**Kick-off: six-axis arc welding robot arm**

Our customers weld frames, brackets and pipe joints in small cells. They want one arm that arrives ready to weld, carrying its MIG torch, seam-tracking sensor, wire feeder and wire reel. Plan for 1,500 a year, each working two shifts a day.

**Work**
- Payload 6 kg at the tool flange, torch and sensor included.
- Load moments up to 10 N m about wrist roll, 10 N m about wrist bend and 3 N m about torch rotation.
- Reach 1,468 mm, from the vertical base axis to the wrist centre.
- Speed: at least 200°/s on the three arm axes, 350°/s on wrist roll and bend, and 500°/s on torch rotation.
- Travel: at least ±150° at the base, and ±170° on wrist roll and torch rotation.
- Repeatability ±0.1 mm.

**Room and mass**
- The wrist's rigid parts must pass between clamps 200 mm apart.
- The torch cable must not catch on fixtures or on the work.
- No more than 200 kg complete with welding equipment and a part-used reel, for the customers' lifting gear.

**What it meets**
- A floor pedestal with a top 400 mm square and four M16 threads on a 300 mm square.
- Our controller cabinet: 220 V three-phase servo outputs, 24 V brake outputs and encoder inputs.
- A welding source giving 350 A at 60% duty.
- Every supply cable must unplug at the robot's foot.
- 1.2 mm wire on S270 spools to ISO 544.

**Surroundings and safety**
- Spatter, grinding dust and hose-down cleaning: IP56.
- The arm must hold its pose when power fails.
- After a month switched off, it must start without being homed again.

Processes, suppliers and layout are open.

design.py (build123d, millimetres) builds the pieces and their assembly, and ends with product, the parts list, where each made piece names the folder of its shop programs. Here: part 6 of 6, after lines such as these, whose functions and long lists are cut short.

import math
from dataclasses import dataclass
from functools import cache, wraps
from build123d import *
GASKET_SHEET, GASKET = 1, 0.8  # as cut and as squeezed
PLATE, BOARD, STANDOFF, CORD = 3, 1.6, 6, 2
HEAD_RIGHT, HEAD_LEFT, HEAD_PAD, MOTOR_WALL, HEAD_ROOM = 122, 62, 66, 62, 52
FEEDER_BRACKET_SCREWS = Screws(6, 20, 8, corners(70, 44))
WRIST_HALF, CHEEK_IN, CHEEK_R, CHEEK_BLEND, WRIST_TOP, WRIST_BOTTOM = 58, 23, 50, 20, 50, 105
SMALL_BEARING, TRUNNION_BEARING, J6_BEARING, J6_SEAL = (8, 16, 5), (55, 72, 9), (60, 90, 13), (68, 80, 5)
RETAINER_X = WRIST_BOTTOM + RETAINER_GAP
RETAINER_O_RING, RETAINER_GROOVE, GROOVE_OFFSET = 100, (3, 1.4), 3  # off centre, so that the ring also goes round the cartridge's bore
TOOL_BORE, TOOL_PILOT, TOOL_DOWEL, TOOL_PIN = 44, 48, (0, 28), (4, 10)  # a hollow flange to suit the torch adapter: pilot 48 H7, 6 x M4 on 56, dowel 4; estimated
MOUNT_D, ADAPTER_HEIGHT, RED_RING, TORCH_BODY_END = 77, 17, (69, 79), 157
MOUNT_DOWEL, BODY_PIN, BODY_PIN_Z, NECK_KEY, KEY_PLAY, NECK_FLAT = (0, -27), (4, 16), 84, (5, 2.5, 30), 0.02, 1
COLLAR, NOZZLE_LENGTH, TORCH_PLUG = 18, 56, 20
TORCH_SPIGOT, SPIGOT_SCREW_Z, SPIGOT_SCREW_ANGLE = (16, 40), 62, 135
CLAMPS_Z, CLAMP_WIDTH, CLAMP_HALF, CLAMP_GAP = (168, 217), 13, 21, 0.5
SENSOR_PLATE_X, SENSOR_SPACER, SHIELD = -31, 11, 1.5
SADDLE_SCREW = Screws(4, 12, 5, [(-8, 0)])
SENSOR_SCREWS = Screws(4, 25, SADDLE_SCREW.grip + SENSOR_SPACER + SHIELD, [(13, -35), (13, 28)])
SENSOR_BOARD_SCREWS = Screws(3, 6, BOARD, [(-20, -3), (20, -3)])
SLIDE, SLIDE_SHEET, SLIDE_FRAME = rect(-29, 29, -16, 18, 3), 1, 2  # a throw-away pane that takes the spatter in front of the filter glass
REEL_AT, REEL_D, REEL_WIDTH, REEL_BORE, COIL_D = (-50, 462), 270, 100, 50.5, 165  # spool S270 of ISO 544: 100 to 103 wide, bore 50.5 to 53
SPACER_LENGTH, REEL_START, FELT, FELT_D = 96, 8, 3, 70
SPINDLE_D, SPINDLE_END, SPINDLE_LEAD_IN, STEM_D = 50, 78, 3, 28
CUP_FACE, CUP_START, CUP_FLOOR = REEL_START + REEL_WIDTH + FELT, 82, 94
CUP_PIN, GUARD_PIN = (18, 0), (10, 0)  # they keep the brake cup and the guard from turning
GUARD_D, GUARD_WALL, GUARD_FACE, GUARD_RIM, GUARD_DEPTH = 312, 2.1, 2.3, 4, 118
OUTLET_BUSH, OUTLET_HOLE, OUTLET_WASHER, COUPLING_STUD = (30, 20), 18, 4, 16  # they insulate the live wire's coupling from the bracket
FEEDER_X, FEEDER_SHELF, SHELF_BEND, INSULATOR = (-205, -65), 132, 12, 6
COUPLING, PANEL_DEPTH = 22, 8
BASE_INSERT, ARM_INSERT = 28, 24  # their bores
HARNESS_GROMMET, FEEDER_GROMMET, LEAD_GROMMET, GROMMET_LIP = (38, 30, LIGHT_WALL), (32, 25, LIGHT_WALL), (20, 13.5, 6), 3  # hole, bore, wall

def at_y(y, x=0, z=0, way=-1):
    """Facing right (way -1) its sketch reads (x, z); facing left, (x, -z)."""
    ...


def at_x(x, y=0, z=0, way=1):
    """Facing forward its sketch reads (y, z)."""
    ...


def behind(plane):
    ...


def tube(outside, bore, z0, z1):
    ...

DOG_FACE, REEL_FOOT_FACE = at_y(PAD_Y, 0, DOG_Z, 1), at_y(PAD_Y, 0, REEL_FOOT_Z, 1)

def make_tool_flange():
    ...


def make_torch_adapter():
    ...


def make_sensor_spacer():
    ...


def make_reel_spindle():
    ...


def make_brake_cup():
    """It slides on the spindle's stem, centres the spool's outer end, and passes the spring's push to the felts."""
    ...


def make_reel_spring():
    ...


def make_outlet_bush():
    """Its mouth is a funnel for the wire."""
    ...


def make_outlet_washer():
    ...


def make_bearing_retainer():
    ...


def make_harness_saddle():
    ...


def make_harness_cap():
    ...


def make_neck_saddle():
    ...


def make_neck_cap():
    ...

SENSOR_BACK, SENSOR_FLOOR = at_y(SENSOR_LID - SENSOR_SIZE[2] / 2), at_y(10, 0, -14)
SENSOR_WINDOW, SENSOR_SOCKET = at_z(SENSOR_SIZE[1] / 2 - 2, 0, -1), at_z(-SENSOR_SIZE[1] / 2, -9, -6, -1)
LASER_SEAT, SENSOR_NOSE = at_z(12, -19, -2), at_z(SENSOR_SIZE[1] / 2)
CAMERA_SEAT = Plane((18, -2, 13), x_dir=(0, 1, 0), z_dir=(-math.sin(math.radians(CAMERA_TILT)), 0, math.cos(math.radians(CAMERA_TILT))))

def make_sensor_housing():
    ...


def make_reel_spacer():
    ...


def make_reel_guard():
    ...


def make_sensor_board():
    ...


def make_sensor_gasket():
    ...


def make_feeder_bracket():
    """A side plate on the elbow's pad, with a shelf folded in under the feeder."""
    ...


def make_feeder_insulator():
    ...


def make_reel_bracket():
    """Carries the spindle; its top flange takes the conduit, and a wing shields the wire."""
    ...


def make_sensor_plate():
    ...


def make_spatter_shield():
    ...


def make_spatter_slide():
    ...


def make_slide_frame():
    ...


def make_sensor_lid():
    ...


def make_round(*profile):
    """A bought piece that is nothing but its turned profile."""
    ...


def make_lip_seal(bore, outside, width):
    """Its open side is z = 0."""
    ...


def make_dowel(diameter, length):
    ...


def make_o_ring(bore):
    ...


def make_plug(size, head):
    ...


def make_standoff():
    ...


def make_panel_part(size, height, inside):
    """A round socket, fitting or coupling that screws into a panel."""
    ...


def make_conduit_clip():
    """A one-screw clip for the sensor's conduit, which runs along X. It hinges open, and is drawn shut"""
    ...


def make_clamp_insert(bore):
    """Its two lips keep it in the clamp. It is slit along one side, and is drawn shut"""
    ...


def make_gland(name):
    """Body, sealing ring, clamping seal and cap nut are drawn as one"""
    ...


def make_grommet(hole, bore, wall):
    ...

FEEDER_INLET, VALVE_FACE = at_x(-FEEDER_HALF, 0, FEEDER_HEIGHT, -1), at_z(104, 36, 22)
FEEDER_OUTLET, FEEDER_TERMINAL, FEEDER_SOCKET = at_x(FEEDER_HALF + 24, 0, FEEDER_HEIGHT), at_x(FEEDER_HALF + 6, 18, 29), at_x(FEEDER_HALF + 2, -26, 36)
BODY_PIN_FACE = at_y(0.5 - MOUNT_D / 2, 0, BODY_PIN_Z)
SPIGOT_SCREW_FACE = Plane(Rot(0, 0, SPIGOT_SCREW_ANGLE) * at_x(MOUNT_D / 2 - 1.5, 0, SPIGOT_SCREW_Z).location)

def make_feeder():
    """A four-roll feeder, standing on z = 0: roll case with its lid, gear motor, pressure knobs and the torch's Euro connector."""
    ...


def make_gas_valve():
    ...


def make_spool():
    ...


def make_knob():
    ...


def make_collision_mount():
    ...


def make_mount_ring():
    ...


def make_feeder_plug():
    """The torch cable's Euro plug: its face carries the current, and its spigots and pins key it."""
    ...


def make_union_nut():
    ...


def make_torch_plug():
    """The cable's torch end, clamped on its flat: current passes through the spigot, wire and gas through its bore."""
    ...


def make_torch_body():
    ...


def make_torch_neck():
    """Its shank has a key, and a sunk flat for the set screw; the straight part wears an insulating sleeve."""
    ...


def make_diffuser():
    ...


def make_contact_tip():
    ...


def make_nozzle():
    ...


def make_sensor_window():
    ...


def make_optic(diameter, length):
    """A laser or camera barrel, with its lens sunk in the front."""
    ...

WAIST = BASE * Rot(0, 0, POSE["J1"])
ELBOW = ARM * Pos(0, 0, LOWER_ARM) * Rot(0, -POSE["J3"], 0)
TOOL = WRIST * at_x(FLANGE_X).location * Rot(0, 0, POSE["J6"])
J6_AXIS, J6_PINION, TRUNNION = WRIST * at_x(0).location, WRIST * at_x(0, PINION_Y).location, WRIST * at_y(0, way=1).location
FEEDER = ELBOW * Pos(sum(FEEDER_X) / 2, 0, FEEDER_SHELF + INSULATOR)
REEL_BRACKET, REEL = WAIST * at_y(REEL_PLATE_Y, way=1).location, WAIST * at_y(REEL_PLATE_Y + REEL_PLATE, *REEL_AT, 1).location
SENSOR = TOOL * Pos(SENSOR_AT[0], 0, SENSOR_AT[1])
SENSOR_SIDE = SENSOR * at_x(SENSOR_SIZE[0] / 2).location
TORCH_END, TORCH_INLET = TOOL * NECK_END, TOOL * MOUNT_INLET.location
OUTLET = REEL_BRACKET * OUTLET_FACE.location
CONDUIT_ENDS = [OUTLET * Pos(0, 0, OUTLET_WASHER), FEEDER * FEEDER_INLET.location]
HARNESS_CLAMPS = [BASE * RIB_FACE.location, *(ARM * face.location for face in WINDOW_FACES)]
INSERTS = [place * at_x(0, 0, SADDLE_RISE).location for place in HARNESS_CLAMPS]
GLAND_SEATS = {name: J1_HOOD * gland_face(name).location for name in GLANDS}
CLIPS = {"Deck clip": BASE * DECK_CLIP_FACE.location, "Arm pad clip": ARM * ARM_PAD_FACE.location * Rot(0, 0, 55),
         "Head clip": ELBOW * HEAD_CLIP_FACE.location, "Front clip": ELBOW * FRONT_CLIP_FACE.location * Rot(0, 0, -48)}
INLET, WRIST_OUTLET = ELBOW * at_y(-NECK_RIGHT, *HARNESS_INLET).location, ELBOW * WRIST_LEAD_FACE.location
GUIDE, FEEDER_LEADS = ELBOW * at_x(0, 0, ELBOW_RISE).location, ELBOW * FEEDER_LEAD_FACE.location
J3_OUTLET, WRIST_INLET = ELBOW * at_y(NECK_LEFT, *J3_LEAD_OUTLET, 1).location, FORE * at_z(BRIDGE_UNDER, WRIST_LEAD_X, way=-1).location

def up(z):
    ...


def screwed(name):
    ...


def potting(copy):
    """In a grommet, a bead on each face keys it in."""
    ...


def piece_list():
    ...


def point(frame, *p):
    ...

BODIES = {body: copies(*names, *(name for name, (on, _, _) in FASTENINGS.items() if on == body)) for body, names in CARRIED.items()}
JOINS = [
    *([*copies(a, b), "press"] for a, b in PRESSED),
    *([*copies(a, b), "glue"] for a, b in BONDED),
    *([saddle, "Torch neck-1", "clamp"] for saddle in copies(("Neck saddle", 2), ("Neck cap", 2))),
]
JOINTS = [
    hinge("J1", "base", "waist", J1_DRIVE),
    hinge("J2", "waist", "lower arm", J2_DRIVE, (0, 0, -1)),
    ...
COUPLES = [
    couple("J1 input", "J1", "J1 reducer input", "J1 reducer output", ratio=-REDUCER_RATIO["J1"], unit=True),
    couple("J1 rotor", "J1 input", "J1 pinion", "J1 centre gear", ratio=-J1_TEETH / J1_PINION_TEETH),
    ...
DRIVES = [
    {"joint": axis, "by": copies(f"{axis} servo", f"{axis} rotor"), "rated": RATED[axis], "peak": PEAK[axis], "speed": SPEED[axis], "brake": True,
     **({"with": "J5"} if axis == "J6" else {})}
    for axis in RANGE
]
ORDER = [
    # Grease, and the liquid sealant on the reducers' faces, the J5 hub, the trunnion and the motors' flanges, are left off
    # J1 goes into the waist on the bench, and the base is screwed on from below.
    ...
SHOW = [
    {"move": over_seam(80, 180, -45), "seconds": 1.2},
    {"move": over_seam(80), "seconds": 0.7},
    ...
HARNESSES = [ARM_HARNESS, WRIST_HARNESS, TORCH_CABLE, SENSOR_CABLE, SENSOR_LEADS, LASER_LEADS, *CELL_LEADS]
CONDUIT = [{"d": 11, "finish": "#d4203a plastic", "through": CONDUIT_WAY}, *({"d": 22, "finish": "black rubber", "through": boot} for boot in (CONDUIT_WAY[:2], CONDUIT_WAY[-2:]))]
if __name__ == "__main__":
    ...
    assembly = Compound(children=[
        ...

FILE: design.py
        J6_AXIS * Pos(GROOVE_OFFSET, 0, (WRIST_BOTTOM + RETAINER_X + RETAINER_GROOVE[1]) / 2) * make_o_ring(RETAINER_O_RING),  # Retainer O-ring-1
        J6_AXIS * up(RETAINER_X) * make_bearing_retainer(),  # Bearing retainer-1
        J6_AXIS * up(RETAINER_X) * make_lip_seal(*J6_SEAL),  # J6 lip seal-1
        J6_AXIS * make_tool_flange(),  # Tool flange-1
        TOOL * Pos(*TOOL_DOWEL, -5) * make_dowel(*TOOL_PIN),  # Tool dowel-1
        TOOL * make_torch_adapter(),  # Torch adapter-1
        TOOL * Pos(*MOUNT_DOWEL, ADAPTER_HEIGHT - TOOL_PIN[1] / 2) * make_dowel(*TOOL_PIN),  # Mount dowel-1
        TOOL * make_collision_mount(),  # Collision mount-1
        TOOL * make_mount_ring(),  # Mount ring-1
        TOOL * make_torch_body(),  # Torch body-1
        TOOL * behind(BODY_PIN_FACE).location * make_dowel(*BODY_PIN),  # Torch body pin-1
        TOOL * make_torch_neck(),  # Torch neck-1
        TORCH_END * make_diffuser(),  # Gas diffuser-1
        TORCH_END * up(COLLAR + 28) * make_contact_tip(),  # Contact tip-1
        TORCH_END * up(COLLAR) * make_nozzle(),  # Gas nozzle-1
        *[TOOL * up(z) * make_neck_saddle() for z in CLAMPS_Z],  # Neck saddle
        *[TOOL * up(z) * make_neck_cap() for z in CLAMPS_Z],  # Neck cap
        TOOL * at_x(SENSOR_PLATE_X - SADDLE_SCREW.grip).location * make_sensor_plate(),  # Sensor plate-1
        *[SENSOR_SIDE * Pos(*p, SHIELD) * make_sensor_spacer() for p in SENSOR_SCREWS.points],  # Sensor spacer
        SENSOR_SIDE * make_spatter_shield(),  # Spatter shield-1
        SENSOR * make_sensor_housing(),  # Sensor housing-1
        SENSOR * SENSOR_BACK.location * make_sensor_gasket(),  # Sensor gasket-1
        SENSOR * SENSOR_BACK.offset(GASKET).location * make_sensor_lid(),  # Sensor lid-1
        SENSOR * SENSOR_WINDOW.location * make_sensor_window(),  # Sensor window-1
        SENSOR * SENSOR_NOSE.location * make_spatter_slide(),  # Spatter slide-1
        SENSOR * SENSOR_NOSE.offset(SLIDE_SHEET).location * make_slide_frame(),  # Slide frame-1
        SENSOR * LASER_SEAT.location * make_optic(10, 28),  # Line laser-1
        SENSOR * CAMERA_SEAT.location * make_optic(16, 26),  # Seam camera-1
        *[SENSOR * SENSOR_FLOOR.location * Pos(p) * make_standoff() for p in SENSOR_BOARD_SCREWS.points],  # Sensor standoff
        SENSOR * SENSOR_FLOOR.offset(STANDOFF).location * make_sensor_board(),  # Sensor board-1
        ELBOW * at_y(HEAD_PAD + FEEDER_BRACKET_SCREWS.grip).location * make_feeder_bracket(),  # Feeder bracket-1
        FEEDER * up(-INSULATOR) * make_feeder_insulator(),  # Feeder insulator-1
        FEEDER * make_feeder(),  # Wire feeder-1
        FEEDER * FEEDER_OUTLET.location * make_feeder_plug(),  # Feeder plug-1
        FEEDER * FEEDER_OUTLET.location * make_union_nut(),  # Feeder union nut-1
        TORCH_INLET * Rot(0, 0, -SPIGOT_SCREW_ANGLE) * make_torch_plug(),  # Torch plug-1
        TOOL * SPIGOT_SCREW_FACE.location * make_plug(6, 2),  # Spigot screw cap-1
        FEEDER * VALVE_FACE.location * make_gas_valve(),  # Gas valve-1
        *[place * make_panel_part(12, COUPLING, COUPLING_STUD) for place in CONDUIT_ENDS],  # Conduit coupling
        WAIST * REEL_FOOT_FACE.location * make_reel_spacer(),  # Reel spacer-1
        REEL_BRACKET * make_reel_bracket(),  # Reel bracket-1
        REEL * make_reel_spindle(),  # Reel spindle-1
        *[REEL * up(z) * make_round(*tube(FELT_D, REEL_BORE, -FELT, 0)) for z in (REEL_START, CUP_FACE)],  # Reel brake felt
        REEL * make_brake_cup(),  # Brake cup-1
        REEL * up(CUP_FLOOR) * make_reel_spring(),  # Reel spring-1
        REEL * Pos(*CUP_PIN, SPINDLE_END - 10) * make_dowel(4, 24),  # Cup pin-1
        REEL * Pos(*GUARD_PIN, GUARD_DEPTH - 8) * make_dowel(4, 10),  # Guard pin-1
        OUTLET * make_outlet_bush(),  # Outlet bush-1
        OUTLET * make_outlet_washer(),  # Outlet washer-1
        REEL * up(REEL_START) * make_spool(),  # Wire spool-1
        REEL * up(REEL_START) * make_round(*tube(COIL_D, 110, 4, REEL_WIDTH - 4)),  # Welding wire-1
        REEL * make_reel_guard(),  # Reel guard-1
        REEL * up(GUARD_DEPTH + GUARD_FACE) * make_knob(),  # Reel knob-1
        INLET * make_grommet(*HARNESS_GROMMET),  # Harness grommet-1
        FEEDER_LEADS * make_grommet(*FEEDER_GROMMET),  # Feeder grommet-1
        *[place * make_grommet(*LEAD_GROMMET) for place in (J3_OUTLET, WRIST_INLET, WRIST_OUTLET)],  # Lead grommet
        GLAND_SEATS["Harness gland"] * make_gland("Harness gland"),  # Harness gland-1
        GLAND_SEATS["Sensor gland"] * make_gland("Sensor gland"),  # Sensor gland-1
        GLAND_SEATS["Motor lead gland"] * make_gland("Motor lead gland"),  # Motor lead gland-1
        potting("Harness potting-1"),  # Harness potting-1
        potting("Motor lead potting-1"),  # Motor lead potting-1
        potting("Inlet potting-1"),  # Inlet potting-1
        potting("Feeder lead potting-1"),  # Feeder lead potting-1
        potting("J3 lead potting-1"),  # J3 lead potting-1
        potting("Wrist lead potting-1"),  # Wrist lead potting-1
        potting("Wrist lead potting-2"),  # Wrist lead potting-2
        *[place * make_harness_saddle() for place in HARNESS_CLAMPS],  # Harness saddle
        *[place * make_harness_cap() for place in HARNESS_CLAMPS],  # Harness cap
        INSERTS[0] * make_clamp_insert(BASE_INSERT),  # Base clamp insert-1
        *[place * make_clamp_insert(ARM_INSERT) for place in INSERTS[1:]],  # Arm clamp insert
        CLIPS["Deck clip"] * make_conduit_clip(),  # Deck clip-1
        CLIPS["Arm pad clip"] * make_conduit_clip(),  # Arm pad clip-1
        CLIPS["Head clip"] * make_conduit_clip(),  # Head clip-1
        CLIPS["Front clip"] * make_conduit_clip(),  # Front clip-1
        *screwed("Cable tube screw"),  # Cable tube screw
        *screwed("J1 output screw"),  # J1 output screw
        *screwed("J1 buffer screw"),  # J1 buffer screw
        *screwed("Terminal plate screw"),  # Terminal plate screw
        *screwed("Socket screw"),  # Socket screw
        *screwed("Door screw"),  # Door screw
        *screwed("Floor screw"),  # Floor screw
        *screwed("Tray screw"),  # Tray screw
        *screwed("Battery board screw"),  # Battery board screw
        *screwed("Base clamp screw"),  # Base clamp screw
        *screwed("Deck clip screw"),  # Deck clip screw
        *screwed("Earth screw"),  # Earth screw
        *screwed("J1 case screw"),  # J1 case screw
        *screwed("J1 gear screw"),  # J1 gear screw
        *screwed("J1 set screw"),  # J1 set screw
        *screwed("J1 motor screw"),  # J1 motor screw
        *screwed("Stop dog screw"),  # Stop dog screw
        *screwed("Hood screw"),  # Hood screw
        *screwed("J2 case screw"),  # J2 case screw
        *screwed("J2 motor screw"),  # J2 motor screw
        *screwed("J2 input screw"),  # J2 input screw
        *screwed("J2 buffer screw"),  # J2 buffer screw
        *screwed("Reel bracket screw"),  # Reel bracket screw
        *screwed("Spindle screw"),  # Spindle screw
        *screwed("J2 output screw"),  # J2 output screw
        *screwed("Shoulder cap screw"),  # Shoulder cap screw
        *screwed("Tie block screw"),  # Tie block screw
        *screwed("Arm clamp screw"),  # Arm clamp screw
        *screwed("Pad clip screw"),  # Pad clip screw
        *screwed("J3 output screw"),  # J3 output screw
        *screwed("J3 case screw"),  # J3 case screw
        *screwed("J3 motor screw"),  # J3 motor screw
        *screwed("J3 input screw"),  # J3 input screw
        *screwed("J3 buffer screw"),  # J3 buffer screw
        *screwed("Head clip screw"),  # Head clip screw
        *screwed("Front clip screw"),  # Front clip screw
        *screwed("J4 case screw"),  # J4 case screw
        *screwed("J4 pulley screw"),  # J4 pulley screw
        *screwed("J4 set screw"),  # J4 set screw
        *screwed("J4 motor screw"),  # J4 motor screw
        *screwed("J4 tension screw"),  # J4 tension screw
        *screwed("J4 bracket screw"),  # J4 bracket screw
        *screwed("Elbow cover screw"),  # Elbow cover screw
        *screwed("Feeder bracket screw"),  # Feeder bracket screw
        *screwed("Feeder screw"),  # Feeder screw
        *screwed("J4 output screw"),  # J4 output screw
        *screwed("J4 tube screw"),  # J4 tube screw
        *screwed("Blanking screw"),  # Blanking screw
        *screwed("J5 hub screw"),  # J5 hub screw
        *screwed("J5 spline screw"),  # J5 spline screw
        *screwed("J5 pulley set screw"),  # J5 pulley set screw
        *screwed("J5 set screw"),  # J5 set screw
        *screwed("J6 set screw"),  # J6 set screw
        *screwed("J5 motor screw"),  # J5 motor screw
        *screwed("J6 motor screw"),  # J6 motor screw
        *screwed("J5 plate screw"),  # J5 plate screw
        *screwed("J6 plate screw"),  # J6 plate screw
        *screwed("J5 cover screw"),  # J5 cover screw
        *screwed("J6 cover screw"),  # J6 cover screw
        *screwed("J5 case screw"),  # J5 case screw
        *screwed("Trunnion screw"),  # Trunnion screw
        *screwed("Cartridge screw"),  # Cartridge screw
        *screwed("Retainer screw"),  # Retainer screw
        *screwed("J6 pulley screw"),  # J6 pulley screw
        *screwed("Bevel set screw"),  # Bevel set screw
        *screwed("Ring gear screw"),  # Ring gear screw
        *screwed("Tool screw"),  # Tool screw
        *screwed("Mount screw"),  # Mount screw
        *screwed("Spigot set screw"),  # Spigot set screw
        *screwed("Neck set screw"),  # Neck set screw
        *screwed("Saddle screw"),  # Saddle screw
        *screwed("Clamp screw"),  # Clamp screw
        *screwed("Sensor screw"),  # Sensor screw
        *screwed("Sensor board screw"),  # Sensor board screw
        *screwed("Sensor lid screw"),  # Sensor lid screw
        *screwed("Slide screw"),  # Slide screw
    ])

    product = {
        "name": "Six-axis hollow-wrist arc welding robot arm",
        "yearly": 1500,
        "pieces": piece_list(),
        "bodies": BODIES,
        "joins": JOINS,
        "joints": JOINTS,
        "couples": COUPLES,
        "springs": [{"copy": "Reel spring-1", "from": ["waist", point(REEL, 0, 0, CUP_FLOOR)], "to": ["waist", point(REEL, 0, 0, GUARD_DEPTH)]}],
        "drives": DRIVES,
        "tools": [{"on": "Tool flange-1", "at": point(TOOL), "payload_kg": 6}],
        "cables": CONDUIT,
        "harnesses": HARNESSES,
        "order": ORDER,
        "show": SHOW,
        "stands": False,
        "mounted": ["Base-1"],
        # The arm's 155 kg, and an estimated 20 kg for feeder, reel holder, part-used reel, torch and sensor
        "spec": {"grams": 175000, "ip": 56},
    }
